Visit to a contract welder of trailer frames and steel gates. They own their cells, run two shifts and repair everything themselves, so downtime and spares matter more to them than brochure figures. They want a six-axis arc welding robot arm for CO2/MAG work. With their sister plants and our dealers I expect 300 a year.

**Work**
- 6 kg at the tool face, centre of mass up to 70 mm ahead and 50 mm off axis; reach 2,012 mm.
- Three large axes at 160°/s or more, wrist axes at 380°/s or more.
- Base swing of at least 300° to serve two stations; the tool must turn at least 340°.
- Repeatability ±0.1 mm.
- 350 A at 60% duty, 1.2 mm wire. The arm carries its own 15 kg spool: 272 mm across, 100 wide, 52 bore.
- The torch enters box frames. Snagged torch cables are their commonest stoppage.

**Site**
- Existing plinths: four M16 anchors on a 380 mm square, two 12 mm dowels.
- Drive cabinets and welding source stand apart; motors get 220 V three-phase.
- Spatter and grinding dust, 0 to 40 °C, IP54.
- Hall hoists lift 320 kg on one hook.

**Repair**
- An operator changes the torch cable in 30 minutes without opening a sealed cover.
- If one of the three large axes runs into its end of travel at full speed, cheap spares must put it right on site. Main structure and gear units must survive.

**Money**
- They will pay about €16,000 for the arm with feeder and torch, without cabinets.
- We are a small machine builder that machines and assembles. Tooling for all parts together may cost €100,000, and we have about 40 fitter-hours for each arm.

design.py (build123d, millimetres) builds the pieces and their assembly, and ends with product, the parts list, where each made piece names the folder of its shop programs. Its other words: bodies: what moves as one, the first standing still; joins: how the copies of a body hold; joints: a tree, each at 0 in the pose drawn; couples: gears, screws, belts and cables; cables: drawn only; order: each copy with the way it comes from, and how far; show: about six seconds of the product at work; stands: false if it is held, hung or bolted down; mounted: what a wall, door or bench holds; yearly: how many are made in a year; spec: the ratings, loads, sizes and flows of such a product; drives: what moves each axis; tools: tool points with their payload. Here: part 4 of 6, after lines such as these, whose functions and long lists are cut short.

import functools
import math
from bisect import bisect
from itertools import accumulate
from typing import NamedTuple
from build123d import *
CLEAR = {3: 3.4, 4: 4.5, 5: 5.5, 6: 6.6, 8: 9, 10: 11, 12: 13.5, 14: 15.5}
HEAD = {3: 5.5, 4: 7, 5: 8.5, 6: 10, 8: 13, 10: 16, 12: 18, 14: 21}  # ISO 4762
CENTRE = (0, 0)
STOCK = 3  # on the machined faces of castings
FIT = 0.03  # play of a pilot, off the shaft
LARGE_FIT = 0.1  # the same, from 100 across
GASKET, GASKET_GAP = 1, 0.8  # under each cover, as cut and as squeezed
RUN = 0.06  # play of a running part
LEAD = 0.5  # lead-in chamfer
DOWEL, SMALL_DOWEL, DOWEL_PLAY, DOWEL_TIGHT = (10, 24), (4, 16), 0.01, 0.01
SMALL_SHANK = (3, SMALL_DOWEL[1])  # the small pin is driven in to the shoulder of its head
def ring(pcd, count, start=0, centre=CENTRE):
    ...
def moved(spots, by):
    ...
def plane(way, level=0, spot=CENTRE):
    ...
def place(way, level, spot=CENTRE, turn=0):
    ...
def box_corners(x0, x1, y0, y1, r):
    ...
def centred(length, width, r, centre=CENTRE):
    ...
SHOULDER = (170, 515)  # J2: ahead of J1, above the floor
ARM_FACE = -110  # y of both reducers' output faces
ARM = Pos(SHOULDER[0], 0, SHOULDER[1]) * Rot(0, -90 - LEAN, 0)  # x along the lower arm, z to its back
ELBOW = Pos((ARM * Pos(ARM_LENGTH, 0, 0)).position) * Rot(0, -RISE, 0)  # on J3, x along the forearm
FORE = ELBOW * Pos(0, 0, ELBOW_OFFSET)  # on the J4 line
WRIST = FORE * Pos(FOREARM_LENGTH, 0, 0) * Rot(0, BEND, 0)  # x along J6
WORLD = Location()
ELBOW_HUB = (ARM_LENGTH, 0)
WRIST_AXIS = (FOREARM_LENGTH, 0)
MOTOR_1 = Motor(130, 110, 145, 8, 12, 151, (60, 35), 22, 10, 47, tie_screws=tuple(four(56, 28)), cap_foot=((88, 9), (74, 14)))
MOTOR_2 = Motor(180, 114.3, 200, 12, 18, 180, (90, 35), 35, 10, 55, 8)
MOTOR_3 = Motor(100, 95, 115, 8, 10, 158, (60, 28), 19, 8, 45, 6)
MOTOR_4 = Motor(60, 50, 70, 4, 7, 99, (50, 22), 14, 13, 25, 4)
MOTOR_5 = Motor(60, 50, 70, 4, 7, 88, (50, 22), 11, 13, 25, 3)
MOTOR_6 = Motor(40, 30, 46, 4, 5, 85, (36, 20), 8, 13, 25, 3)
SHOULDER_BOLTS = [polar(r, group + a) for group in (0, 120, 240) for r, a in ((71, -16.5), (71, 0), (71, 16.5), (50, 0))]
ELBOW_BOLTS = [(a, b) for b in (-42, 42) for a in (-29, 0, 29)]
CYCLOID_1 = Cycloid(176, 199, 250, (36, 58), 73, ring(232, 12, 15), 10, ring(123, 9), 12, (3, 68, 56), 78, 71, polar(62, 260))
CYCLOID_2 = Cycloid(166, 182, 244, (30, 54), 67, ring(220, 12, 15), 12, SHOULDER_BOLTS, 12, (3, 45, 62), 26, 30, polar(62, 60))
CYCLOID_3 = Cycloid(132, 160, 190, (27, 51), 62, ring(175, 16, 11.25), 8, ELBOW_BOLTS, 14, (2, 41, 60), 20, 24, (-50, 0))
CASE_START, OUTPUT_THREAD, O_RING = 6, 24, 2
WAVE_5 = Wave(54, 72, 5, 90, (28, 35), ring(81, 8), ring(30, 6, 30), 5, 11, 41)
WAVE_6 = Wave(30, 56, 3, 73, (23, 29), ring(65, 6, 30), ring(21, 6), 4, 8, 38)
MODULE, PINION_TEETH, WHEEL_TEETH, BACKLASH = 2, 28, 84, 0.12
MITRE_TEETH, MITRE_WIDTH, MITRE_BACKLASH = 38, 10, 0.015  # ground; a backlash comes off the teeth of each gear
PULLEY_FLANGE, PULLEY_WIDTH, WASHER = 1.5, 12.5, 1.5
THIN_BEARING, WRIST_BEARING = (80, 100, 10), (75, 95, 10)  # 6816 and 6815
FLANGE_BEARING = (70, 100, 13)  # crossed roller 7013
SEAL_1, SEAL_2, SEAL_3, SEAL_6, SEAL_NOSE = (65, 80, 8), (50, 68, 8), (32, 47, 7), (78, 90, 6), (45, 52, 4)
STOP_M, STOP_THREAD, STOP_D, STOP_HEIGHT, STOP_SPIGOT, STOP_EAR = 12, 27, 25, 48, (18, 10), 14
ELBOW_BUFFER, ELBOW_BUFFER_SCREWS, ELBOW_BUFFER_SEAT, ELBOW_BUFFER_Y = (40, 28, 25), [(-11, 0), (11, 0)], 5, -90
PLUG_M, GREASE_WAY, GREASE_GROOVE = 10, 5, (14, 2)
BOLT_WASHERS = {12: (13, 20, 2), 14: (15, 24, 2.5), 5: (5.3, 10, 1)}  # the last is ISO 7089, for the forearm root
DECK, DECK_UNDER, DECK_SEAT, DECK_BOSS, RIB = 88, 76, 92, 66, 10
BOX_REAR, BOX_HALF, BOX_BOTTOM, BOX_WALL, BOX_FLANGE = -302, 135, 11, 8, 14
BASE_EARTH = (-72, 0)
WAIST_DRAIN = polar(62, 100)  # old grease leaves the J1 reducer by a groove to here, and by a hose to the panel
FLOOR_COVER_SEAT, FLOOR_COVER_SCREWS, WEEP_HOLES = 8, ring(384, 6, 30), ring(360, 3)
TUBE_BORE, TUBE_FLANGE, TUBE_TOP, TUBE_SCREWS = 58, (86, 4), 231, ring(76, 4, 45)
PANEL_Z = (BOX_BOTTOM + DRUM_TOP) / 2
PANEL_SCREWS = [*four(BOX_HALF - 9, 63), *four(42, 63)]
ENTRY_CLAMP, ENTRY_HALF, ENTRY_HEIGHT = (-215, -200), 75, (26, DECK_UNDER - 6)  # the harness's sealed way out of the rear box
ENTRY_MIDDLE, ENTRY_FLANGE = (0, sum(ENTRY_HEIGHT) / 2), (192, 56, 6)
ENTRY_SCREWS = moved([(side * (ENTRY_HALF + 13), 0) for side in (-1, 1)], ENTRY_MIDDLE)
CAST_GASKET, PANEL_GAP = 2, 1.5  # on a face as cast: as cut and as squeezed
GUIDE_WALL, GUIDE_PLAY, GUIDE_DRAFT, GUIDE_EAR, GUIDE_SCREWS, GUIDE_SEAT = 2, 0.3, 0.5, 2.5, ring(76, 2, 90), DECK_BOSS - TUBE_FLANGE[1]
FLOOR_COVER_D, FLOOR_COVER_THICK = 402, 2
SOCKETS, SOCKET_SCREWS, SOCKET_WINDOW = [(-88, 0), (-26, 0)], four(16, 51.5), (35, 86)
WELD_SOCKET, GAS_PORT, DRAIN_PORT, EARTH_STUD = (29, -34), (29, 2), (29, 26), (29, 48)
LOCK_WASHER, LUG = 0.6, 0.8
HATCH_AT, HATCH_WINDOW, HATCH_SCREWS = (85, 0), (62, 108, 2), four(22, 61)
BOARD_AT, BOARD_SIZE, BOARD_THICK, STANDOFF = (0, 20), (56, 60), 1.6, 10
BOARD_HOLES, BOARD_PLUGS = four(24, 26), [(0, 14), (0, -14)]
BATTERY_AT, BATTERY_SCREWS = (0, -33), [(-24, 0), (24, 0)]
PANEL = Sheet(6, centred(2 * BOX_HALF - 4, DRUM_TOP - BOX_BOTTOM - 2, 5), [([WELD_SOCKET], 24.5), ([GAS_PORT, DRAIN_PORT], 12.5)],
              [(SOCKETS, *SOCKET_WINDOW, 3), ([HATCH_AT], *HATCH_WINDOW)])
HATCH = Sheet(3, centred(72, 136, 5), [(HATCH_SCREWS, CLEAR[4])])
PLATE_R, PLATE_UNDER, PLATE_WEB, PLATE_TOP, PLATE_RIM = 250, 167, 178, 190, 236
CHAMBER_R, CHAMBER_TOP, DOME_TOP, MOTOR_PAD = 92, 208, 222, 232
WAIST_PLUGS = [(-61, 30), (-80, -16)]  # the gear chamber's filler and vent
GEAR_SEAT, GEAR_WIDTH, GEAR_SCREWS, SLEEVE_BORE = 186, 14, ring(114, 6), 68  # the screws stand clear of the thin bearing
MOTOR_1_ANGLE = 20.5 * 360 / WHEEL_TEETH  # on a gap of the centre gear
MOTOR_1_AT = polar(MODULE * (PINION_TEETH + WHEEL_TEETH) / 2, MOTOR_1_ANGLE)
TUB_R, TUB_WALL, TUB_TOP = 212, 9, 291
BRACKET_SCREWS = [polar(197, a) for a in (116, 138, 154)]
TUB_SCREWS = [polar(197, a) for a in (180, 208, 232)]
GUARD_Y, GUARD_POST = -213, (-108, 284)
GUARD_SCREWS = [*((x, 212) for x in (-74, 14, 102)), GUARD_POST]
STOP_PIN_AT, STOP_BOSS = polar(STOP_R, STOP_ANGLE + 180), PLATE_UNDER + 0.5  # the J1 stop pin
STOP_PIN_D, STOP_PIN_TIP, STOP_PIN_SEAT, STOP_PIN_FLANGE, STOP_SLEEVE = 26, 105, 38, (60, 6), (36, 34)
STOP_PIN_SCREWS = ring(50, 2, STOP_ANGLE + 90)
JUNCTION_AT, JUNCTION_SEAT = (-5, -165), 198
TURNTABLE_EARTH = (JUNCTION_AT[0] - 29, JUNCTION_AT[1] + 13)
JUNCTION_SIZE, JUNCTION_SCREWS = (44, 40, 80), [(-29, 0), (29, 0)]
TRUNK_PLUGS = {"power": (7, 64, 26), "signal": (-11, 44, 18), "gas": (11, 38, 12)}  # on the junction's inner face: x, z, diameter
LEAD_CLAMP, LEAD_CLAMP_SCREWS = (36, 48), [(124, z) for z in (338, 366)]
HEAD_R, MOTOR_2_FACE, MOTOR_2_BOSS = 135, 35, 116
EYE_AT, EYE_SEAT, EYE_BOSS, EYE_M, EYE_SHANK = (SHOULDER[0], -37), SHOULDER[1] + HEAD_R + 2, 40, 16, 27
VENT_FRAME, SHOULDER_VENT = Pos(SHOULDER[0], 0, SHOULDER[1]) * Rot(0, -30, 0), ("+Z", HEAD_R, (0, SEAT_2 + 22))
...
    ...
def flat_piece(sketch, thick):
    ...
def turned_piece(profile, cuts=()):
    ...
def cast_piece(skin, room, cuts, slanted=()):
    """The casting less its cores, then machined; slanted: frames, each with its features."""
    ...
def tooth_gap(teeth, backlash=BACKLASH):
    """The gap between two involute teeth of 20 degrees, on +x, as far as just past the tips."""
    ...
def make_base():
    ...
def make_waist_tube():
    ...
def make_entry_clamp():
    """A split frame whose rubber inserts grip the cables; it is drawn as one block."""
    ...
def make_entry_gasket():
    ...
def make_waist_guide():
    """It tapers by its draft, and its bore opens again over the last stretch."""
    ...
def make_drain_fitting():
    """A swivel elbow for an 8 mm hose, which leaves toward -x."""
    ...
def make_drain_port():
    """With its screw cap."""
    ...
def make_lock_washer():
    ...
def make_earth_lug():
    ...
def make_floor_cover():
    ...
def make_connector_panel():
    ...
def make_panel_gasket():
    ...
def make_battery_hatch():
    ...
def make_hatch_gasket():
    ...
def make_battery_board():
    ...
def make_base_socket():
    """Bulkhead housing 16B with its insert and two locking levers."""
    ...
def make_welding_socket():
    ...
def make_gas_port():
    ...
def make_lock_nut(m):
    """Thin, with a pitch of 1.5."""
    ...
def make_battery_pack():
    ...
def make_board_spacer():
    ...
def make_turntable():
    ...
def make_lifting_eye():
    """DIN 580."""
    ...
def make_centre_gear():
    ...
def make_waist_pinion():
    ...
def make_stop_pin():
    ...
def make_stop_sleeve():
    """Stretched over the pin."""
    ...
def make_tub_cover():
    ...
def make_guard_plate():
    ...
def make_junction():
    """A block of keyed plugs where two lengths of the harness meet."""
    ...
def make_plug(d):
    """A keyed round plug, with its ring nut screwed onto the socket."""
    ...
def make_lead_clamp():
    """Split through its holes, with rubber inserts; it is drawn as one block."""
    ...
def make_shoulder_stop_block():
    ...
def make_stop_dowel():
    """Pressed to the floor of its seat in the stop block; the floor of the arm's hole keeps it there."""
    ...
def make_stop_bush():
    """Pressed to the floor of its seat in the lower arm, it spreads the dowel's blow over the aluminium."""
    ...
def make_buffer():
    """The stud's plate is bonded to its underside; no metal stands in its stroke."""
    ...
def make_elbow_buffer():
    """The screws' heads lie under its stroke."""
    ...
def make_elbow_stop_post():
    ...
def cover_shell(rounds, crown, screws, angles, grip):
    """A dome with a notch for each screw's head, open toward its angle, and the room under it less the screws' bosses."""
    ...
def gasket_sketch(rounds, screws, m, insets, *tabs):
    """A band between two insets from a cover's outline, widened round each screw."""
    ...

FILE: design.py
def make_roll_tube_bush():
    """Its round mouth keeps the leads off the tube's edge."""
    (on, out, mouth), bore, seat = TUBE_BUSH, ROLL_TUBE_BORE / 2, (ROLL_TUBE_D - PRESS) / 2
    return turned_piece([(bore, -out, -mouth), (bore + mouth + 2.5, -out, -2), (bore + mouth + 2.5, -1, -2), (seat + 2, 0), (seat + 2, on), (seat, on, LEAD),
                         (seat, 0), (bore, 0)])


def make_torch_guide():
    """Drawn as it lies: the motor room bends it up to the fork's grommet, and the helix in its wall keeps it round."""
    with BuildPart() as guide:
        with BuildLine() as path:
            FilletPolyline(*((x, 0, z) for x, z in TORCH_GUIDE_WAY), radius=TORCH_GUIDE_BEND)
        sweep(plane("+X", TORCH_GUIDE_WAY[0][0]) * disc_sketch(TORCH_GUIDE_D, [([CENTRE], TORCH_GUIDE_BORE)]), path.line)
    return guide.part


@functools.cache
def forearm_skin():
    side = CHEEK_OUT + STOCK
    with BuildPart() as skin:
        add(both_ways(FOREARM, "Y", -side, 0, side))
        add(drawn_ends(round_body(THROAT, place("+X", 0)), ROOT_FRONT[1] - STOCK, 623))
        add([drafted([nub], "Y", s * (CHEEK_IN - 12), s * (CHEEK_OUT - 6), 3) for nub in NUBS for s in (-1, 1)])
        for s in (-1, 1):
            add(drafted(FOREARM, "Y", s * (side + 1), s * POCKET_FLOOR, 2, RIM + 1), mode=Mode.SUBTRACT)
            add(drafted(CHEEK_POCKET, "Y", s * (POCKET_FLOOR + 1), s * (CHEEK_IN + 7), 3), mode=Mode.SUBTRACT)
            add(drafted(circles(THROAT_RECESS), "Y", s * ROOT_R, s * 30) - rod(2 * (ROOT_R - THROAT_RECESS_DEPTH), ROOT_FRONT[1], FORK_START, CENTRE, "+X"),
                mode=Mode.SUBTRACT)
    return skin.part


@functools.cache
def forearm_room():
    """The motor room in the hump and the gap of the fork, with their prints."""
    fork = Solid.extrude(polygon(box_corners(FORK_START, 1200, -CHEEK_IN, CHEEK_IN, 10), Plane.XY.offset(-120)), (0, 0, 320))
    with BuildPart() as room:
        extrude(outline(FOREARM, plane("-Y", 0), HUMP_WALL) & polygon(box_corners(ROOT_FRONT[1] + 17, HUMP_END, -50, 150, 3), plane("-Y", 0)),
                CHEEK_IN + 2, both=True)
        add(drawn_ends(round_body([(0, 485), (42, 485), (42, 548, -10), (16, 590), (0, 590)], place("+X", 0)), 490, 800))
        add(rod(CABLE_PORT_D, FORK_START - 15, FORK_START + 5, CABLE_PORT, "+X"))
        add(fork & both_ways([(740, 66, 84), (*WRIST_AXIS, NOSE_R + 24)], "Y", -70, 0, 70))
        add([drafted(circles(window), "Y", s * 50, s * CHEEK_OUT) for window in MOTOR_WINDOWS for s in (-1, 1)])
        add([drafted([(*WRIST_AXIS, d / 2 - STOCK)], "Y", s * 50, s * CHEEK_OUT) for s, d in ((-1, WRIST_BEARING[1]), (1, WAVE_5.body))])
    return room.part


def make_forearm():
    return cast_piece(forearm_skin(), forearm_room(), FOREARM_CUTS + FOREARM_JIG_CUTS)


@functools.cache
def forearm_cover_shell(side):
    shell = cover_shell(FOREARM, FOREARM_CROWN, FOREARM_SCREWS, FOREARM_NOTCHES, COVER_GRIP)
    return shell if side > 0 else [mirror(solid, Plane.XZ) for solid in shell]


def make_near_forearm_cover():
    return cast_piece(*forearm_cover_shell(1), forearm_cover_cuts(1))


def make_far_forearm_cover():
    return cast_piece(*forearm_cover_shell(-1), forearm_cover_cuts(-1))


def forearm_gasket_sketch():
    return gasket_sketch(FOREARM, FOREARM_SCREWS, 4, (1, RIM + 1.5))


def make_forearm_gasket():
    return flat_piece(forearm_gasket_sketch(), GASKET)

def make_bend_motor_plate():
    return sheet_piece(PLATE_5, motor_plate_cuts(MOTOR_5))


def make_twist_motor_plate():
    return sheet_piece(PLATE_6, motor_plate_cuts(MOTOR_6))


# ================================================================ wrist
@functools.cache
def wrist_skin():
    side = WRIST_HALF + STOCK
    with BuildPart() as skin:
        add(drawn_ends(round_body([(0, 34), (48, 34), (HEAD_D / 2, 48, -14), (HEAD_D / 2, CAP_SEAT + 6), (0, CAP_SEAT + 6)], place("+X", 0)), 0,
                       CAP_SEAT + STOCK) & block(0, 100, -side, side, -80, 80))
        add(both_ways([(0, 0, EAR_R), (30, 0, 42)], "Y", -side, 0, side))
        add(both_ways(EAR_PAD, "Y", -side, 0, side))
        add(drafted([(0, 0, WAVE_5.body / 2 - 1)], "Y", side + 1, OUTPUT_5 + 3.5 + STOCK, 3), mode=Mode.SUBTRACT)
    return skin.part


@functools.cache
def wrist_room():
    """The cable channel between the ears and the rooms of the gears, with their prints."""
    with BuildPart() as room:
        add(both_ways([(0, 0, EAR_R + 20)], "Y", -CHANNEL_HALF, 0, CHANNEL_HALF) & block(-90, CHANNEL_FLOOR, -30, 30, -90, 90))
        add(drawn_ends(rod(GEAR_ROOM_D - 6, TOE_ROOM_END + STOCK, CAP_SEAT + 35, CENTRE, "+X"), 0, CAP_SEAT + 30))
        add(rod(TOE_ROOM_D - 6, GEAR_ROOM_FLOOR + 2, CAP_SEAT, CENTRE, "+X"))
        add(rod(FLANGE_BORE, 10, 40, CENTRE, "+X"))
        add(drafted([(0, 0, PINION_ROOM_D / 2 - STOCK)], "Y", -GEAR_ROOM_FLOOR - STOCK, -WRIST_HALF - 20))
        add(rod(PLUG_D - 6, -40, 0, CENTRE, "+Y"))
    return room.part


def make_wrist_body():
    return cast_piece(wrist_skin(), wrist_room(), WRIST_CUTS + WRIST_JIG_CUTS)


def make_wrist_cap():
    return turned_piece(WRIST_CAP, WRIST_CAP_CUTS)


def make_tool_flange():
    return turned_piece(TOOL_FLANGE, TOOL_FLANGE_CUTS)


def make_bearing_carrier():
    return turned_piece(CARRIER, CARRIER_CUTS)


def mitre_cones():
    """Root and tip at the toe, tip and root at the heel, as (r, z) from the apex."""
    r, toe = MODULE * MITRE_TEETH / 2, 1 - MITRE_WIDTH / (MODULE * MITRE_TEETH / math.sqrt(2))
    at = lambda high, f: ((r + high / math.sqrt(2)) * f, (r - high / math.sqrt(2)) * f)
    return [at(-2 * MODULE, toe), at(MODULE, toe), at(MODULE, 1), at(-2 * MODULE, 1)]


def mitre_gaps(phase):
    r, teeth = MODULE * MITRE_TEETH / 2, MITRE_TEETH * math.sqrt(2)
    heel = Plane((0, 0, 2 * r), (1, 0, -1), (1, 0, 1)) * tooth_gap(teeth, MITRE_BACKLASH)
    gap = Solid.make_loft([scale(heel, f, about=(0, 0, 0), mode=Mode.PRIVATE).faces()[0].outer_wire() for f in (0.78, 1.03)], ruled=True)
    return [Rot(0, 0, (k + phase) * 360 / MITRE_TEETH) * gap for k in range(MITRE_TEETH)]


def make_mitre_pinion():
    cones, gaps = mitre_cones(), mitre_gaps(0.5)
    with BuildPart() as pinion:
        revolve(half_section([(0, MITRE_WEB), (cones[0][0] - 3, MITRE_WEB), *cones, (25, OUTPUT_6 - 1), (25, OUTPUT_6 + 2),
                              (WAVE_6.output / 2, OUTPUT_6 + 2, 0.3), (WAVE_6.output / 2, OUTPUT_6 - MITRE_SHIM),
                              (0, OUTPUT_6 - MITRE_SHIM)]), Axis.Z)
        add(gaps, mode=Mode.SUBTRACT)
        add([rod(CLEAR[4], 30, OUTPUT_6, spot) for spot in WAVE_6.output_holes], mode=Mode.SUBTRACT)
    return pinion.part


def mitre_shim_sketch():
    return disc_sketch(WAVE_6.output - 0.5, [(WAVE_6.output_holes, CLEAR[4])])


def make_mitre_shim():
    return flat_piece(mitre_shim_sketch(), MITRE_SHIM)


def make_cable_liner():
    """It keeps the torch cable off the mitre wheel's edge."""
    r, lip = FLANGE_BORE / 2, CHANNEL_FLOOR - 2.5
    return turned_piece([(r - 2, lip, -2), (r + 2, lip, -1), (r + 2, CHANNEL_FLOOR), (r + 0.3, CHANNEL_FLOOR),
                         (r + 0.3, HUB_END - 1, 0.5), (r - 2, HUB_END - 1)])


def make_mitre_wheel():
    cones, gaps, nose = mitre_cones(), mitre_gaps(0), SEAL_NOSE[0] / 2
    with BuildPart() as wheel:
        revolve(half_section([(FLANGE_BORE / 2, CHANNEL_FLOOR, LEAD), (nose, CHANNEL_FLOOR, LEAD), (nose, MITRE_WEB - 1), (cones[0][0] - 2, MITRE_WEB - 1),
                              *cones, (cones[3][0], 44), (38, 47), (38, BEARING_SEAT),
                              (FLANGE_BEARING[0] / 2 + FIT, BEARING_SEAT), (FLANGE_BEARING[0] / 2 + FIT, HUB_END), (FLANGE_BORE / 2, HUB_END)]), Axis.Z)
        add(gaps, mode=Mode.SUBTRACT)
        add([rod(4, HUB_END - 12, HUB_END, spot) for spot in MITRE_SCREWS], mode=Mode.SUBTRACT)
    return wheel.part


def make_sealing_cap():
    return turned_piece([(0, 0), (PLUG_D / 2 + 0.4, 0, LEAD), (PLUG_D / 2 + 0.4, 4), (PLUG_D / 2 - 2, 4), (PLUG_D / 2 - 2, 1.5), (0, 1.5)])


# ================================================================ torch
def make_torch_insulator():
    return turned_piece(INSULATOR, INSULATOR_CUTS)


def make_insulating_bush():
    bore, shank = 2.1, (BUSH_D - 0.1) / 2
    return turned_piece([(bore, -10), (shank, -10, 0.3), (shank, 0), (4.3, 0), (4.3, BUSH_COLLAR), (bore, BUSH_COLLAR)])


@functools.cache
def torch_bracket_skin():
    with BuildPart() as skin:
        add(barrel(MOUNT_D, MOUNT[0] - STOCK, MOUNT[1]))
        add(both_ways(circles(TORCH_ARM), "Y", -9, 0, 9, 2))
        add(barrel(2 * CLAMP_R, CLAMP[0], CLAMP[1] + 2))
        add(both_ways(circles(box_corners(CLAMP[0] + 2, CLAMP[1] - 2, 8, 29, 5)), "Y", -CLAMP_EAR, 0, CLAMP_EAR))
    return skin.part


def make_torch_bracket():
    return cast_piece(torch_bracket_skin(), None, TORCH_BRACKET_CUTS)


def make_torch_body():
    """With the collision switch inside."""
    shank, (width, high) = (TORCH_SHANK - FIT) / 2, TORCH_KEY
    with BuildPart() as body:
        revolve(half_section([(2, 108), (12, 108, 2), (12, CLAMP[0] - 2), (shank, CLAMP[0] - 2, LEAD), (shank, CLAMP[1]), (20, CLAMP[1], 1), (20, 250),
                              (15, 250), (15, 285), (20, 285), (20, 304, 2), (17, 306), (19, 309), (19, 313), (13, 315), (13, 325), (2, 325)]), Axis.Z)
        add(block((FIT - width) / 2, (width - FIT) / 2, -19, -14, CLAMP[1] - high, CLAMP[1]))
        add(round_body([(0, 0), (3, 0), (3, 3, -1), (0, 3)], place("-X", -18, (-4, 242))))  # screw of the switch's cover
    return body.part


def make_torch_collar():
    with BuildPart() as collar:
        revolve(half_section([(12, 172), (14, 172, 1), (14, 188, 1), (12, 188)]), Axis.Z)
        add(Rot(0, 0, -23) * rod(4, -15, -13, (0, 181), "+X"), mode=Mode.SUBTRACT)  # socket of its set screw
    return collar.part


def make_torch_nut():
    with BuildPart() as nut:
        extrude(hexagon(43, Plane.XY.offset(250)), 35)
        add(rod(30, 250, 285), mode=Mode.SUBTRACT)
    return nut.part


def make_neck_clamp():
    with BuildPart() as clamp:
        extrude(polygon(box_corners(-13, 13, -22, 14, 4), Plane.XY.offset(325)), 27)
        add(rod(NECK_D, 325, 352), mode=Mode.SUBTRACT)
        add([rod(6, -15, -13, (-16, z), "+X") for z in (332, 345)])
        add(block(-14, 14, -23, 0, 338, 339.5), mode=Mode.SUBTRACT)  # the slot between its two halves
    return clamp.part


NECK_TIP = Pos(0, 0, NECK_BEND_AT) * Rot(NECK_ANGLE, 0, 0) * Pos(0, 0, NECK_TAIL)


def make_torch_neck():
    with BuildPart() as neck:
        with BuildLine() as path:
            FilletPolyline((0, 0, 325), (0, 0, NECK_BEND_AT), NECK_TIP.position, radius=NECK_RADIUS)
        sweep(Plane.XY.offset(325) * disc_sketch(NECK_D, [([CENTRE], 5)]), path.line)
    return neck.part


def make_gas_diffuser():
    with BuildPart() as diffuser:
        revolve(half_section([(2.5, 0), (8, 0), (8, 30), (5.5, 32), (5.5, 56), (3, 56), (3, 48), (2.5, 48)]), Axis.Z)
        add(rod(2, -8, 8, (0, 40), "+X"), mode=Mode.SUBTRACT)
    return diffuser.part


def make_contact_tip():
    return turned_piece([(0.7, 48), (3, 48), (3, 56), (4, 56), (4, 76), (2, NOZZLE_LENGTH - 2), (0.7, NOZZLE_LENGTH - 2)])


def make_gas_nozzle():
    r = NOZZLE_D / 2
    return turned_piece([(8, 0), (r, 0, LEAD), (r, 42), (r - 0.6, 43), (r, 44), (r, 70), (r - 1, NOZZLE_LENGTH), (7.5, NOZZLE_LENGTH), (8, 70)])


# ================================================================ motors, reducers, bearings, seals and screws
def motor_sizes(motor):
    """Diameter of the journals, the air gap and the brake; z where the winding ends."""
    return motor.shaft + 3, round(motor.size * 0.5), round(motor.size * 0.7), -round(motor.length * 0.66)


def make_motor_stator(motor):
    journal, gap, brake, back = motor_sizes(motor)
    plug, pilot = motor.plug, (motor.pilot - (LARGE_FIT if motor.pilot > 100 else FIT)) / 2
    with BuildPart() as stator:
        extrude(polygon(centred(motor.size, motor.size, motor.size / 16)), -motor.length)
        add([rod(HEAD[motor.m] + 1.5, -motor.length, -motor.flange, spot) for spot in motor.holes()], mode=Mode.SUBTRACT)
        corner = block(motor.pcd / 2, motor.size, -motor.size, motor.size, -motor.length, -motor.flange)
        add([Rot(0, 0, 45 + 90 * k) * corner for k in range(4)], mode=Mode.SUBTRACT)
        revolve(half_section([(0, 0), (pilot, 0), (pilot, 3, LEAD), (0, 3)]), Axis.Z)
        add(block(motor.size / 2, motor.power_plug[0], -plug * 0.7, plug * 0.7, -motor.length + plug * 0.3, -motor.length + plug * 1.7))
        add([rod(journal + RUN, -motor.length, 3), rod(gap + 1, back, -motor.flange - 2), rod(brake, -motor.length, back - 6)], mode=Mode.SUBTRACT)
        add([rod(CLEAR[motor.m], -motor.flange, 0, spot) for spot in motor.holes()], mode=Mode.SUBTRACT)
        for spot in motor.tie_screws:
            add(rod(HEAD[4], -motor.length - 4, -motor.length, spot))
            extrude(hexagon(3, plane("+Z", -motor.length - 4, spot)), 2.5, mode=Mode.SUBTRACT)
    return stator.part


def end_depth(screw):
    return max(10, 2.5 * screw)


def keyed_end(shaft, shoulder, end, screw):
    """A shaft's end with its key, and the tapped hole of the end screw."""
    stub = round_body([(0, shoulder), ((shaft - FIT / 2) / 2, shoulder), ((shaft - FIT / 2) / 2, end, 0.3), (0, end)]).fuse(keyway(shaft,
            shoulder + 1, end - 1, FIT))
    return stub - rod(screw, end - end_depth(screw), end) if screw else stub


def make_motor_rotor(motor):
    journal, gap, _, back = motor_sizes(motor)
    tail = -motor.length - motor.cap[1] / 2
    with BuildPart() as rotor:
        add([rod(journal, -motor.length + 2, motor.shoulder), rod(gap, back + 0.2, -motor.flange - 2.2), rod(6, tail, -motor.length + 2)])
        add(keyed_end(motor.shaft, motor.shoulder, motor.reach, motor.end_screw))
    return rotor.part


def make_motor_brake(motor):
    journal, _, brake, back = motor_sizes(motor)
    return turned_piece([(journal / 2 + 0.5, -motor.length), (brake / 2, -motor.length), (brake / 2, back - 6), (brake / 2 - 3, back - 6),
                         (brake / 2 - 3, back - 9), (journal / 2 + 0.5, back - 9)])


def make_motor_encoder(motor):
    d, high = motor.cap
    x, _, z = motor.encoder_plug
    with BuildPart() as encoder:
        revolve(half_section([(0, -motor.length - high), (d / 2, -motor.length - high, -2), (d / 2, -motor.length), (0, -motor.length)]), Axis.Z)
        add([block(0, x, -7, 7, z - 6, z + 6), *(rod(across, -motor.length - step, -motor.length) for across, step in motor.cap_foot)])
        add(rod(6 + RUN, z - 1, -motor.length), mode=Mode.SUBTRACT)
    return encoder.part


def o_ring_seat(unit):
    """Diameter of the groove's floor, and its z."""
    return unit.body - 1.6 * O_RING, unit.flange[1] + 6


def make_cycloid_case(unit):
    r, out, (low, high) = (unit.body - LARGE_FIT) / 2, (unit.output + RUN) / 2, unit.flange
    floor, z = o_ring_seat(unit)
    with BuildPart() as case:
        revolve(half_section([(out, CASE_START), (r, CASE_START, 1), (r, low), (unit.flange_d / 2, low, 1), (unit.flange_d / 2, high, 1), (r, high),
                              (r, z - 1.4), (floor / 2, z - 1.4), (floor / 2, z + 1.4), (r, z + 1.4),
                              (r, unit.length, LEAD), (out, unit.length), (out, high), (out + 3, high), (out + 3, low), (out, low)]), Axis.Z)
        add([rod(CLEAR[unit.case_m], low, high, spot) for spot in unit.case_holes], mode=Mode.SUBTRACT)
    return case.part


def make_cycloid_carrier(unit):
    """With the cycloid discs as a collar and the crankshafts' spur gears."""
    r, (low, high), (count, orbit, d) = (unit.output - LARGE_FIT) / 2, unit.flange, unit.planets
    with BuildPart() as carrier:
        revolve(half_section([(unit.bore / 2, 0), (r, 0, LEAD), (r, low + RUN), (r + 2.5, low + RUN), (r + 2.5, high - RUN), (r, high - RUN), (r, unit.length),
                              (unit.bore / 2, unit.length)]), Axis.Z)
        for spot in ring(2 * orbit, count, 180):
            add([rod(20, unit.length, unit.length + 12, spot), rod(d, unit.length + 1.5, unit.length + 10.5, spot)])
        add([rod(unit.output_m, 0, OUTPUT_THREAD + 3, spot) for spot in unit.output_holes], mode=Mode.SUBTRACT)
        add(rod(DOWEL[0], 0, DOWEL[1] / 2, (unit.dowel[0], unit.dowel[1] * (1 if unit is CYCLOID_1 else -1))), mode=Mode.SUBTRACT)
    return carrier.part


def make_waist_input():
    """The hollow sun gear of the J1 reducer, whose flange takes the centre gear."""
    r, top, sun = SLEEVE_BORE / 2, GEAR_SEAT - DECK_SEAT, (CYCLOID_1.sun - FIT) / 2
    with BuildPart() as sleeve:
        revolve(half_section([(r, 55), ((CYCLOID_1.bore - RUN) / 2, 55), ((CYCLOID_1.bore - RUN) / 2, CYCLOID_1.length + RUN), (sun, CYCLOID_1.length + RUN),
                              (sun, top - 8), (63, top - 8), (63, top), (sun, top), (sun, top + 2.5, LEAD), (r, top + 2.5)]), Axis.Z)
        add([rod(5, top - 8, top, spot) for spot in GEAR_SCREWS], mode=Mode.SUBTRACT)
    return sleeve.part


def make_input_gear(unit, seal, motor, face):
    """The reducer's input gear, bored and keyed for the motor whose flange is at y = face."""
    end, tip = face - ARM_FACE - motor.shoulder, face - ARM_FACE - motor.reach - 2
    with BuildPart() as gear:
        revolve(half_section([(0, unit.length + 0.5), (unit.sun / 2, unit.length + 0.5, LEAD), (unit.sun / 2, unit.length + 14),
                              (seal[0] / 2, unit.length + 14, 1), (seal[0] / 2, end), (motor.shaft / 2, end, LEAD), (motor.shaft / 2, tip), (0, tip)]), Axis.Z)
        add([keyway(motor.shaft, tip, end), rod(CLEAR[motor.end_screw], unit.length, tip)], mode=Mode.SUBTRACT)
    return gear.part


def make_roll_reducer_case():
    r, shaft = ROLL_BODY / 2, (ROLL_SHAFT + RUN) / 2
    with BuildPart() as case:
        revolve(half_section([(shaft, -5), ((ROLL_PILOT - FIT) / 2, -5, LEAD), ((ROLL_PILOT - FIT) / 2, 0), (r, 0, LEAD), (r, 28), (r + 3, 28), (r + 3, 38),
                              (r, 38), (r, 44), (ROLL_CAM / 2 + 0.5, 44), (ROLL_CAM / 2 + 0.5, 20), (shaft, 20)]), Axis.Z)
        add([rod(6, 0, 16, spot) for spot in ROLL_CASE_HOLES], mode=Mode.SUBTRACT)
    return case.part


def make_roll_reducer_output():
    r, out, shaft = (ROLL_BODY + RUN) / 2, (ROLL_OUTPUT - LARGE_FIT) / 2, (ROLL_SHAFT + RUN) / 2
    with BuildPart() as output:
        revolve(half_section([(r, ROLL_SKIRT), (out, ROLL_SKIRT, LEAD), (out, ROLL_LENGTH, LEAD), (shaft, ROLL_LENGTH), (shaft, 45), (r, 45), (r, 38 + RUN),
                              (r + 3, 38 + RUN), (r + 3, 28 - RUN), (r, 28 - RUN)]), Axis.Z)
        add([rod(5, ROLL_LENGTH - 15, ROLL_LENGTH, spot) for spot in ROOT_SCREWS], mode=Mode.SUBTRACT)
        add([rod(CLEAR[5], ROLL_SKIRT, ROLL_LENGTH, spot) for spot in NECK_SCREWS], mode=Mode.SUBTRACT)
        add(rod(SMALL_DOWEL[0], ROLL_LENGTH - SMALL_DOWEL[1] / 2, ROLL_LENGTH, ROOT_DOWEL), mode=Mode.SUBTRACT)
    return output.part


def make_roll_reducer_input():
    r, bore, pilot = ROLL_SHAFT / 2, ROLL_BORE / 2, (ROLL_PULLEY_BORE - FIT) / 2
    with BuildPart() as shaft:
        revolve(half_section([(bore, -ROLL_TAIL - 3), (pilot, -ROLL_TAIL - 3), (pilot, -ROLL_TAIL), (ROLL_HUB[0] / 2, -ROLL_TAIL),
                              (ROLL_HUB[0] / 2, ROLL_HUB[1] - ROLL_TAIL), (r, ROLL_HUB[1] - ROLL_TAIL), (r, 20 + RUN), (ROLL_CAM / 2, 20 + RUN),
                              (ROLL_CAM / 2, 44.9), (r, 44.9), (r, ROLL_LENGTH - 2), (bore, ROLL_LENGTH - 2)]), Axis.Z)
        add([rod(3, -ROLL_TAIL, -ROLL_TAIL + 9, spot) for spot in ROLL_PULLEY_HOLES], mode=Mode.SUBTRACT)
    return shaft.part


def make_wave_case(unit):
    r, out, (low, high), journal = (unit.body - FIT) / 2, (unit.output + RUN) / 2, unit.flange, (unit.shaft + 3 + RUN) / 2
    with BuildPart() as case:
        revolve(half_section([(out, unit.nose), (r, unit.nose, LEAD), (r, low), (unit.flange_d / 2, low), (unit.flange_d / 2, high, LEAD), (r - 5, high),
                              (r - 5, high + 4, 1), (journal, high + 4), (journal, low),
                              (out, low), (out, 16), (out + 3, 16), (out + 3, 9), (out, 9)]), Axis.Z)
        add([rod(CLEAR[4], low, high, spot) for spot in unit.case_holes], mode=Mode.SUBTRACT)
    return case.part


def make_wave_output(unit):
    """Output flange, crossed-roller ring and flexspline."""
    r, low = (unit.output - FIT) / 2, unit.flange[0]
    with BuildPart() as output:
        revolve(half_section([(0, 0), (r, 0, 0.3), (r, 9 + RUN), (r + 2.5, 9 + RUN), (r + 2.5, 16 - RUN), (r, 16 - RUN), (r, low - 0.5), (r - 1.5, low - 0.5),
                              (r - 1.5, 14), (0, 14)]), Axis.Z)
        add([rod(unit.output_m, 0, 11, spot) for spot in unit.output_holes], mode=Mode.SUBTRACT)
    return output.part


def make_wave_input(unit):
    """Wave generator and input shaft."""
    low = unit.flange[0]
    with BuildPart() as shaft:
        add([rod(unit.output - 3.4, max(low - 9, 14.2), low - 0.2), rod(unit.shaft + 3, 14.2, unit.shoulder)])
        add(keyed_end(unit.shaft, unit.shoulder, unit.shoulder + PULLEY_WIDTH - 0.5, MOTOR_5.end_screw))
    return shaft.part


def make_inner_ring(size):
    bore, outside, width = size[0] / 2, size[1] / 2, size[2]
    land, race = bore + (outside - bore) * 0.3, outside - (outside - bore) * 0.2
    return turned_piece([(bore, 0, 0.3), (land, 0), (land, width * 0.25), (race, width * 0.25), (race, width * 0.75), (land, width * 0.75),
                         (land, width), (bore, width, 0.3)])


def make_outer_ring(size):
    bore, outside, width = size[0] / 2, size[1] / 2, size[2]
    land, race = outside - (outside - bore) * 0.32, outside - (outside - bore) * 0.2 + RUN / 2
    low, high = width * 0.25 - RUN / 2, width * 0.75 + RUN / 2
    return turned_piece([(land, 0), (outside, 0, 0.3), (outside, width, 0.3), (land, width), (land, high), (race, high), (race, low), (land, low)])


def make_lip_seal(size):
    """At its free size: the lip presses on the shaft, and the rim is tight in its seat."""
    shaft, outside, width = size[0] / 2 - 0.3, size[1] / 2 + 0.12, size[2]
    return turned_piece([(shaft + 0.9, 0), (outside, 0, 0.3), (outside, width), (outside - 1.2, width), (outside - 1.2, 1.2), (shaft + 1.4, 1.2),
                         (shaft + 1.2, width - 1), (shaft, width - 1), (shaft, width - 1.8)])


def make_o_ring(unit):
    with BuildPart() as o_ring:
        Torus(o_ring_seat(unit)[0] / 2 + O_RING / 2, O_RING / 2)
    return o_ring.part


@functools.cache
def make_screw(standard, m, length):
    """Socket cap (ISO4762), button head (ISO7380) or set screw (ISO4026)."""
    tip = [(0, -length), (m / 2, -length, min(0.12 * m, 0.6)), (m / 2, 0)]
    head = {"ISO4762": [(HEAD[m] / 2, 0), (HEAD[m] / 2, m, m / 10), (0, m)],
            "ISO7380": [(0.95 * m, 0), (0.95 * m, 0.1 * m), (0.75 * m, 0.4 * m), (0.42 * m, 0.55 * m), (0, 0.55 * m)], "ISO4026": [(0, 0)]}[standard]
    with BuildPart() as screw:
        revolve(half_section(tip + head), Axis.Z)
        extrude(hexagon(m * {"ISO4762": 0.8, "ISO7380": 0.6, "ISO4026": 0.5}[standard], Plane.XY.offset(head[-1][1])), -m * 0.4, mode=Mode.SUBTRACT)
    return screw.part


def make_diamond_pin(size, shank_d):
    """The shank points to -z. Four flats leave the head two lands, toward y, so that it clocks a joint and gives way along x, toward the pilot."""
    r, half, land = size[0] / 2, size[1] / 2, size[0] / 8
    head, shank, reach = r - DOWEL_PLAY / 2, (shank_d + DOWEL_TIGHT) / 2, size[0]
    with BuildPart() as pin:
        revolve(half_section([(0, -half), (shank, -half, 0.3), (shank, 0), (head, 0), (head, half, LEAD), (0, half)]), Axis.Z)
        for side in (-1, 1):
            relief = [(land, -r), (0.8 * r, 0), (land, r), (reach, r), (reach, -r)]
            extrude(polygon([(side * x, -side * y, 0) for x, y in relief]), half, dir=(0, 0, 1), mode=Mode.SUBTRACT)
    return pin.part


def make_dowel():
    """Bonded with epoxy in the reamed hole of the flange; the torch bracket slips over it."""
    r = (4 - FIT) / 2
    return turned_piece([(0, 0), (r, 0, 0.4), (r, 16, 0.4), (0, 16)])


# ================================================================ places
UNIT_1 = place("+Z", DECK_SEAT)
CASE_2, CARRIER_2 = place("+Y", ARM_FACE, SHOULDER), ARM * place("+Y", ARM_FACE)
CASE_3, CARRIER_3 = ELBOW * place("+Y", ARM_FACE), ARM * place("+Y", ARM_FACE, ELBOW_HUB)
UNIT_4 = FORE * place("+X", BULKHEAD[1])
UNIT_5, UNIT_6 = FORE * place("+Y", OUTPUT_5, WRIST_AXIS), WRIST * place("-Y", -OUTPUT_6)
MOTOR_PLACES = [place("-Z", MOTOR_PAD, MOTOR_1_AT), place("-Y", MOTOR_2_FACE, SHOULDER, 180), ELBOW * place("-Y", MOTOR_3_FACE),
                FORE * place("+X", MOTOR_4_FACE, (MOTOR_4_Y, 0), 90),
                FORE * place("+Y", SEAT_Y, MOTOR_5_AT, 90), FORE * place("-Y", -SEAT_Y, MOTOR_6_AT, 180)]
MOTORS = [MOTOR_1, MOTOR_2, MOTOR_3, MOTOR_4, MOTOR_5, MOTOR_6]
M1, M2, M3, M4, M5, M6 = MOTOR_PLACES
ROTOR_1 = M1 * Rot(0, 0, 180 - MOTOR_1_ANGLE)
PINION_PLACE = ROTOR_1 * Pos(0, 0, MOTOR_1.shoulder)
ROLL_MOTOR_PULLEY, ROLL_PULLEY = M4 * Pos(0, 0, MOTOR_4.shoulder), FORE * place("-X", BULKHEAD[1] - ROLL_TAIL)
ROLL_CLAMP = FORE * place("-X", MOTOR_4_FACE, (MOTOR_4_Y + ROLL_CLAMP_AT[0], ROLL_CLAMP_AT[1]))
BEND_PULLEYS = [M5 * Pos(0, 0, MOTOR_5.shoulder), UNIT_5 * Pos(0, 0, WAVE_5.shoulder)]
TWIST_PULLEYS = [M6 * Pos(0, 0, MOTOR_6.shoulder), UNIT_6 * Pos(0, 0, WAVE_6.shoulder)]
PULLEY_END, BELT_START = Pos(0, 0, PULLEY_WIDTH), PULLEY_FLANGE + 1
PANEL_PLACE = place("-X", BOX_REAR - PANEL_GAP, (0, PANEL_Z))
PANEL_FACE = PANEL_PLACE * Pos(0, 0, PANEL.thick)
HATCH_PLACE = PANEL_FACE * Pos(*HATCH_AT, GASKET_GAP)
BOARD_SEAT, BATTERY_SEAT = (HATCH_PLACE * Pos(*spot) * Rot(180, 0, 0) for spot in (BOARD_AT, BATTERY_AT))
JUNCTION, ELBOW_JUNCTION = place("+Z", JUNCTION_SEAT, JUNCTION_AT), FORE * place("-Y", BLOCK_SIDE)
PLUGS_1 = {name: JUNCTION * place("+Y", JUNCTION_SIZE[1] / 2, (x, z)) for name, (x, z, _) in TRUNK_PLUGS.items()}
PLUGS_3 = {name: ELBOW_JUNCTION * place("-X", ELBOW_BLOCK[0], (z, high)) for name, (z, high, _) in MOTOR_PLUGS.items()}
DRAIN_FITTING, STOP_PIN_PLACE = place("-Z", DECK_BOSS, WAIST_DRAIN, 40), place("+Z", 0, STOP_PIN_AT)
EARTH_POINTS = [PANEL_PLACE * place("-Z", 0, EARTH_STUD, 180), place("+Z", JUNCTION_SEAT, TURNTABLE_EARTH, 180), place("-Z", DECK_BOSS, BASE_EARTH, 180),
                FORE * place("-Y", BLOCK_SIDE, ELBOW_EARTH, 180), FORE * place("-Y", -FOREARM_EARTH_SEAT, FOREARM_EARTH, 180),
                ARM * place("-Y", -ARM_EARTH_SEAT, ARM_EARTH, 180)]

SPOOL = place("+Y", SPOOL_Y, SPOOL_AT)
COUPLING = place("+Z", BRACKET_TOP, CONDUIT_AT)
GLANDS = [place("-Y", GUARD_Y - GUARD.thick, spot) for spot in (GLAND_AT, SMALL_GLAND_AT)]
SIDE_COVER_PLACE, REAR_COVER_PLACE = FORE * place("-Y", BLOCK_SIDE - GASKET_GAP), FORE * place("-X", BLOCK_REAR - GASKET_GAP)
SPOUT = SIDE_COVER_PLACE * place("+Z", 0, SPOUT_MOUTH, SPOUT_ANGLE)
FEEDER = ELBOW * Pos(FEEDER_AT[0], 0, FEEDER_AT[1])
TOOL = WRIST * place("+X", 0)
STOP_BLOCK = ARM * place("-Y", STOP_BLOCK_THICK - STOP_BLOCK_SEAT)
BUFFERS = [STOP_BLOCK * seat for seat in BUFFER_SEATS]
STOPS = [ELBOW * place("-Y", SEAT_3, spot) for spot in ELBOW_STOPS]
ELBOW_BUFFERS = [ARM * seat for seat in ELBOW_BUFFER_SEATS]
DOWELS = [frame * place(way, level, *moved([unit.dowel], centre), math.degrees(math.atan2(*unit.dowel[::-1])))
          for frame, way, level, centre, unit in ((WORLD, "+Z", DECK_SEAT, CENTRE, CYCLOID_1), (ARM, "-Y", ARM_FACE, CENTRE, CYCLOID_2),
                                                  (ARM, "-Y", ARM_FACE, ELBOW_HUB, CYCLOID_3))]
SMALL_DOWELS = [FORE * place(way, x, ROOT_DOWEL) for way, x in (("-X", ROOT_SEAT), ("+X", ROOT_FRONT[1]))]
BOLT_SEATS = {12: [ARM * place("-Y", -BOLT_SEAT, spot) for spot in SHOULDER_BOLTS],
              14: [ARM * place("-Y", -BOLT_SEAT, spot) for spot in moved(ELBOW_BOLTS, ELBOW_HUB)],
              5: [FORE * place(way, x, spot) for way, x, spots in zip(("+X", "-X"), ROOT_SCREW_SEATS, (ROOT_SCREWS, NECK_SCREWS)) for spot in spots]}
SIDES = (("-Y", -1), ("+Y", 1))
HOSE_SADDLES = [ARM * place("-Y", -HOSE_PAD, spot) for spot in HOSE_CLAMPS]
LINE_SADDLES = [*(ARM * place("-Y", -pad, spot) for spot, pad in zip(LINE_CLAMPS, LINE_PAD)), ELBOW * place("+Z", LINE_SEAT, (LINE_CROSSING[0], LINE_SADDLE_Y), 90)]


class Screws(NamedTuple):
    m: int
    length: float
    places: list
    standard: str = "ISO4762"
    finish: str = "blackened steel"


def heads(frame, way, level, spots):
    return [frame * place(way, level, spot) for spot in spots]


def on_flange(motor, frame):
    return heads(frame, "-Z", -motor.flange, motor.holes())


BLUE, BLACK = "#1469e6 paint", "#222224 paint"
SCREWS = {
    "Waist bolt": Screws(12, 45, heads(WORLD, "-Z", DECK_BOSS, CYCLOID_1.output_holes)),
    "Waist case screw": Screws(10, 40, heads(UNIT_1, "-Z", CYCLOID_1.flange[0], CYCLOID_1.case_holes)),
    "Waist tube screw": Screws(4, 12, heads(WORLD, "-Z", DECK_BOSS - TUBE_FLANGE[1], TUBE_SCREWS)),
    "Floor cover screw": Screws(5, 10, heads(WORLD, "-Z", FLOOR_COVER_SEAT - FLOOR_COVER_THICK, FLOOR_COVER_SCREWS)),
    "Harness clamp screw": Screws(5, 16, heads(WORLD, "-X", ENTRY_CLAMP[0] - PANEL_GAP - ENTRY_FLANGE[2], ENTRY_SCREWS)),
    "Panel screw": Screws(5, 16, heads(PANEL_FACE, "+Z", 0, PANEL_SCREWS)),
    "Socket screw": Screws(4, 10, heads(PANEL_FACE, "+Z", 4, [p for s in SOCKETS for p in moved(SOCKET_SCREWS, s)])),
    "Hatch screw": Screws(4, 8, heads(HATCH_PLACE, "+Z", HATCH.thick, HATCH_SCREWS)),
    "Battery screw": Screws(3, 6, heads(BATTERY_SEAT, "+Z", 3, BATTERY_SCREWS)),
    "Board screw": Screws(3, 6, heads(BOARD_SEAT, "+Z", STANDOFF + BOARD_THICK, BOARD_HOLES)),
    "Earth screw": Screws(5, 8, [seat * Pos(0, 0, LOCK_WASHER + LUG) for seat in EARTH_POINTS], finish="zinc steel"),
    "Centre gear screw": Screws(5, 20, heads(WORLD, "+Z", GEAR_SEAT + GEAR_WIDTH, GEAR_SCREWS)),
    "Pinion set screw": Screws(6, 10, heads(PINION_PLACE, "-X", -MOTOR_1.shaft / 2 - 10, [(0, SET_SCREW_AT)]), "ISO4026"),
    "Waist motor screw": Screws(8, 25, on_flange(MOTOR_1, M1)),
    "Lead clamp screw": Screws(5, 20, heads(WORLD, "+Y", LEAD_CLAMP[1], LEAD_CLAMP_SCREWS)),
    "Tub cover screw": Screws(6, 12, heads(WORLD, "+Z", BRACKET_FOOT, TUB_SCREWS), finish="zinc steel"),
    "Spool bracket screw": Screws(6, 20, heads(WORLD, "+Z", BRACKET_FOOT + BRACKET_THICK, BRACKET_SCREWS), "ISO7380", "zinc steel"),
    "Spindle screw": Screws(5, 12, heads(WORLD, "-Y", SPOOL_Y - BRACKET_THICK, HUB_SCREWS)),
    "Spool guard screw": Screws(6, 12, heads(SPOOL, "+Z", SPINDLE_LENGTH + GUARD_WALL, [CENTRE]), "ISO7380"),
    "Guard screw": Screws(5, 10, heads(WORLD, "-Y", GUARD_Y - GUARD.thick, GUARD_SCREWS), "ISO7380"),
    "Junction screw": Screws(4, 12, heads(JUNCTION, "+Z", 4, JUNCTION_SCREWS)),
    "Elbow junction screw": Screws(4, 45, heads(ELBOW_JUNCTION, "+Z", ELBOW_BLOCK[4] - 4, ELBOW_JUNCTION_SCREWS)),
    "Guide screw": Screws(4, 6, heads(WORLD, "-Z", GUIDE_SEAT - GUIDE_EAR, GUIDE_SCREWS)),
    "Stop pin screw": Screws(5, 16, heads(STOP_PIN_PLACE, "+Z", PLATE_TOP + STOP_PIN_FLANGE[1], STOP_PIN_SCREWS)),
    "Stop block screw": Screws(STOP_BLOCK_M, 50, heads(STOP_BLOCK, "-Z", 0, STOP_BLOCK_SCREWS)),
    "Stop screw": Screws(STOP_M, 70, [seat * Pos(0, 0, STOP_HEIGHT - STOP_M) for seat in STOPS]),
    "Elbow buffer screw": Screws(4, 14, [p for seat in ELBOW_BUFFERS for p in heads(seat, "+Z", ELBOW_BUFFER_SEAT, ELBOW_BUFFER_SCREWS)]),
    "Shoulder case screw": Screws(12, 45, heads(CASE_2, "-Z", CYCLOID_2.flange[0], CYCLOID_2.case_holes)),
    "Shoulder motor screw": Screws(12, 35, on_flange(MOTOR_2, M2)),
    "Shoulder input screw": Screws(8, 35, heads(CASE_2, "-Z", CYCLOID_2.length + 0.5, [CENTRE])),
    "Shoulder bolt": Screws(12, 50, [seat * Pos(0, 0, BOLT_WASHERS[12][2]) for seat in BOLT_SEATS[12]]),
    "Elbow bolt": Screws(14, 50, [seat * Pos(0, 0, BOLT_WASHERS[14][2]) for seat in BOLT_SEATS[14]]),
    "Wrist grease plug": Screws(WRIST_PLUG_M, 10, [WRIST * place(way, z, WRIST_PLUG_AT) for way, z in (("+Z", HEAD_D / 2 + 4), ("-Z", -HEAD_D / 2 - 0.5))],
                                "ISO4026"),
    "Grease plug": Screws(PLUG_M, 10, [*heads(ARM, "-Y", -HUB_FLOOR - 1, GREASE_PLUGS), *heads(WORLD, "+Z", DOME_TOP, WAIST_PLUGS),
                                       *(frame * place(*vent) * Pos(0, 0, 0.5) for frame, vent in ((VENT_FRAME, SHOULDER_VENT), (ELBOW, ELBOW_VENT)))], "ISO4026",
                          BLUE),
    "Saddle screw": Screws(5, 8, [p for seats, pitch in ((HOSE_SADDLES, HOSE_CLAMP_PITCH), (LINE_SADDLES, LINE_CLAMP_PITCH)) for seat in seats
                                  for p in heads(seat, "+Z", 1.5, astride([CENTRE], pitch))]),
    "Elbow case screw": Screws(8, 40, heads(CASE_3, "-Z", CYCLOID_3.flange[0], CYCLOID_3.case_holes)),
    "Elbow motor screw": Screws(8, 25, on_flange(MOTOR_3, M3)),
    "Elbow input screw": Screws(6, 35, heads(CASE_3, "-Z", CYCLOID_3.length + 0.5, [CENTRE])),
    "Roll reducer screw": Screws(6, 25, heads(FORE, "-X", BULKHEAD[0], ROLL_CASE_HOLES)),
    "Roll pulley screw": Screws(3, 20, heads(ROLL_PULLEY, "+Z", PULLEY_WIDTH + WASHER, ROLL_PULLEY_HOLES)),
    "Roll motor screw": Screws(4, 12, on_flange(MOTOR_4, M4)),
    "Roll shaft screw": Screws(4, 10, heads(ROLL_MOTOR_PULLEY, "+Z", PULLEY_WIDTH + WASHER, [CENTRE]), "ISO7380"),
    "Roll plate screw": Screws(5, 16, heads(FORE, "-X", MOTOR_4_FACE, moved(PLATE_4_SCREWS, (MOTOR_4_Y, 0)))),
    "Roll clamp screw": Screws(4, 45, heads(ROLL_CLAMP, "+Z", ROLL_CLAMP_SIZE[2], ROLL_CLAMP_SCREWS)),
    "Side cover screw": Screws(4, 20, heads(SIDE_COVER_PLACE, "+Z", SIDE_GRIP, SIDE_COVER_SCREWS)),
    "Rear cover screw": Screws(5, 35, heads(REAR_COVER_PLACE, "+Z", REAR_GRIP, REAR_COVER_SCREWS)),
    "Blanking screw": Screws(4, 5, heads(REAR_COVER_PLACE, "+Z", REAR_CROWN[-1][0], BLANK_SCREWS), "ISO7380"),
    "Feeder bracket screw": Screws(6, 16, heads(ELBOW, "-X", FEEDER_PAD - CHEEK_THICK, PAD_SCREWS)),
    "Feeder screw": Screws(5, 16, heads(FEEDER, "-Z", -TRAY_THICK - CHEEK_THICK, FEEDER_SCREWS)),
    "Tray screw": Screws(4, 10, [p for way, s in SIDES for p in heads(FEEDER, way, s * (TRAY_HALF + TRAY_THICK), FEEDER_SIDE_SCREWS)], "ISO7380", "zinc steel"),
    "Root screw": Screws(5, 30, heads(FORE, "+X", ROOT_SCREW_SEATS[0] + BOLT_WASHERS[5][2], ROOT_SCREWS)),
    "Root plate screw": Screws(4, 10, [p for way, s in SIDES
                                       for p in heads(FORE, way, s * (ROOT_PAD + GASKET_GAP + ROOT_PLATE.thick), moved(ROOT_PLATE_SCREWS, ROOT_PLATE_AT))]),
    "Forearm screw": Screws(5, 25, heads(FORE, "-X", ROOT_SCREW_SEATS[1] - BOLT_WASHERS[5][2], NECK_SCREWS), finish=BLUE),
    "Forearm cover screw": Screws(4, 14, [p for way, s in SIDES for p in heads(FORE, way, s * (CHEEK_OUT + GASKET_GAP + COVER_GRIP), FOREARM_SCREWS)]),
    "Bend motor screw": Screws(4, 12, on_flange(MOTOR_5, M5)),
    "Bend plate screw": Screws(4, 12, heads(FORE, "+Y", SEAT_Y + MOTOR_PLATE, moved(PLATE_5_SCREWS, MOTOR_5_AT))),
    "Bend reducer screw": Screws(4, 16, heads(UNIT_5, "+Z", WAVE_5.flange[1], WAVE_5.case_holes)),
    "Bend output screw": Screws(5, 20, heads(WRIST, "-Y", OUTPUT_5_SCREWS, WAVE_5.output_holes)),
    "Twist motor screw": Screws(4, 10, on_flange(MOTOR_6, M6)),
    "Twist plate screw": Screws(4, 12, heads(FORE, "-Y", -SEAT_Y - MOTOR_PLATE, moved(PLATE_6_SCREWS, MOTOR_6_AT))),
    "Twist reducer screw": Screws(4, 14, heads(UNIT_6, "+Z", WAVE_6.flange[1], WAVE_6.case_holes)),
    "Carrier screw": Screws(3, 12, heads(WRIST, "-Y", -CARRIER_TOP, CARRIER_SCREWS)),
    "Wrist shaft screw": Screws(3, 10, [seat * Pos(0, 0, PULLEY_WIDTH + WASHER) for seat in BEND_PULLEYS + TWIST_PULLEYS], "ISO7380"),
    "Mitre pinion screw": Screws(4, 16, heads(WRIST, "+Y", -MITRE_WEB, WAVE_6.output_holes)),
    "Mitre wheel screw": Screws(4, 35, heads(TOOL, "+Z", MITRE_SCREW_SEAT, MITRE_SCREWS)),
    "Wrist cap screw": Screws(4, 14, heads(TOOL, "+Z", CAP_FACE - 5, CAP_SCREWS)),
    "Tool screw": Screws(4, 35, heads(TOOL, "+Z", MOUNT_SEAT + BUSH_COLLAR, TOOL_SCREWS)),
    "Clamp screw": Screws(5, 16, heads(WRIST, "-Y", -CLAMP_SEAT, [CLAMP_SCREW])),
}


def screwed(name):
    screws = SCREWS[name]
    return copies_at(screws.places, make_screw(screws.standard, screws.m, screws.length))


def copies_at(places, piece):
    return [where * piece for where in places]


if __name__ == "__main__":
    assembly = Compound(children=[
        WORLD * make_base(),  # Base-1
        place("+Z", DECK_BOSS - TUBE_FLANGE[1]) * make_waist_tube(),  # Waist tube-1
        place("+Z", GUIDE_SEAT) * make_waist_guide(),  # Waist harness guide-1
        place("+X", ENTRY_CLAMP[0] - PANEL_GAP) * make_entry_clamp(),  # Entry harness clamp-1
        place("+X", ENTRY_CLAMP[0] - CAST_GASKET) * make_entry_gasket(),  # Entry gasket-1
        DRAIN_FITTING * make_drain_fitting(),  # Drain fitting-1
        place("-Z", FLOOR_COVER_SEAT) * make_floor_cover(),  # Floor cover-1
        place("-X", BOX_REAR, (0, PANEL_Z)) * make_panel_gasket(),  # Panel gasket-1
        PANEL_PLACE * make_connector_panel(),  # Connector panel-1
        PANEL_FACE * Pos(*SOCKETS[0]) * make_base_socket(),  # Power socket-1
        PANEL_FACE * Pos(*SOCKETS[1]) * make_base_socket(),  # Signal socket-1
        PANEL_FACE * Pos(*HATCH_AT) * make_hatch_gasket(),  # Hatch gasket-1
        HATCH_PLACE * make_battery_hatch(),  # Battery hatch-1
        PANEL_FACE * Pos(*WELD_SOCKET) * make_welding_socket(),  # Welding socket-1
        PANEL_PLACE * place("-Z", 0, WELD_SOCKET) * make_lock_nut(24),  # Socket nut-1
        PANEL_FACE * Pos(*GAS_PORT) * make_gas_port(),  # Gas port-1
        PANEL_FACE * Pos(*DRAIN_PORT) * make_drain_port(),  # Drain port-1
        *copies_at(EARTH_POINTS, make_lock_washer()),  # Earth lock washer
        *copies_at([seat * Pos(0, 0, LOCK_WASHER) for seat in EARTH_POINTS], make_earth_lug()),  # Earth lug
        BATTERY_SEAT * make_battery_pack(),  # Battery pack-1
        *copies_at(heads(BOARD_SEAT, "+Z", 0, BOARD_HOLES), make_board_spacer()),  # Board spacer
        BOARD_SEAT * Pos(0, 0, STANDOFF) * make_battery_board(),  # Battery board-1
        STOP_BLOCK * make_shoulder_stop_block(),  # Shoulder stop block-1
        *copies_at(heads(STOP_BLOCK, "+Z", STOP_BLOCK_THICK - STOP_DOWEL_SEAT, STOP_DOWELS), make_stop_dowel()),  # Stop dowel
        *copies_at(heads(ARM, "+Y", -STOP_BLOCK_SEAT - STOP_BUSH[1] - 0.5, STOP_DOWELS), make_stop_bush()),  # Stop bush
        *copies_at(BUFFERS, make_buffer()),  # Buffer
        STOP_PIN_PLACE * make_stop_pin(),  # Waist stop pin-1
        STOP_PIN_PLACE * Pos(0, 0, STOP_PIN_TIP + 2) * make_stop_sleeve(),  # Waist stop sleeve-1
        *copies_at(DOWELS, make_diamond_pin(DOWEL, DOWEL[0])),  # Carrier dowel
        *copies_at(SMALL_DOWELS, make_diamond_pin(SMALL_DOWEL, SMALL_SHANK[0])),  # Root dowel
        *copies_at(STOPS, make_elbow_stop_post()),  # Elbow stop post
        *copies_at(ELBOW_BUFFERS, make_elbow_buffer()),  # Elbow buffer
        place("+Z", EYE_SEAT, EYE_AT) * make_lifting_eye(),  # Lifting eye-1
        UNIT_1 * make_cycloid_carrier(CYCLOID_1),  # J1 reducer carrier-1
        UNIT_1 * make_cycloid_case(CYCLOID_1),  # J1 reducer case-1
        UNIT_1 * make_waist_input(),  # J1 reducer input-1
        UNIT_1 * Pos(0, 0, o_ring_seat(CYCLOID_1)[1]) * make_o_ring(CYCLOID_1),  # J1 O-ring-1
        place("+Z", GEAR_SEAT) * make_centre_gear(),  # Centre gear-1
        place("+Z", CHAMBER_TOP) * make_inner_ring(THIN_BEARING),  # Thin bearing inner ring-1
        place("+Z", CHAMBER_TOP) * make_outer_ring(THIN_BEARING),  # Thin bearing outer ring-1
        place("-Z", CHAMBER_TOP + THIN_BEARING[2] + 1 + SEAL_1[2]) * make_lip_seal(SEAL_1),  # J1 seal-1
        WORLD * make_turntable(),  # Turntable-1
        M1 * make_motor_stator(MOTOR_1),  # J1 motor stator-1
        ROTOR_1 * make_motor_rotor(MOTOR_1),  # J1 motor rotor-1
        M1 * make_motor_brake(MOTOR_1),  # J1 motor brake-1
        M1 * make_motor_encoder(MOTOR_1),  # J1 motor encoder-1
        PINION_PLACE * make_waist_pinion(),  # Waist pinion-1
        JUNCTION * make_junction(),  # Turntable junction-1
        PLUGS_1["power"] * make_plug(TRUNK_PLUGS["power"][2]),  # Power trunk plug-1
        PLUGS_1["signal"] * make_plug(TRUNK_PLUGS["signal"][2]),  # Signal trunk plug-1
        PLUGS_1["gas"] * make_plug(TRUNK_PLUGS["gas"][2]),  # Gas coupling-1
        place("-Y", LEAD_CLAMP[1]) * make_lead_clamp(),  # Motor lead clamp-1
        place("+Z", TUB_TOP) * make_tub_cover(),  # Tub cover-1
        place("-Y", GUARD_Y) * make_guard_plate(),  # Guard plate-1
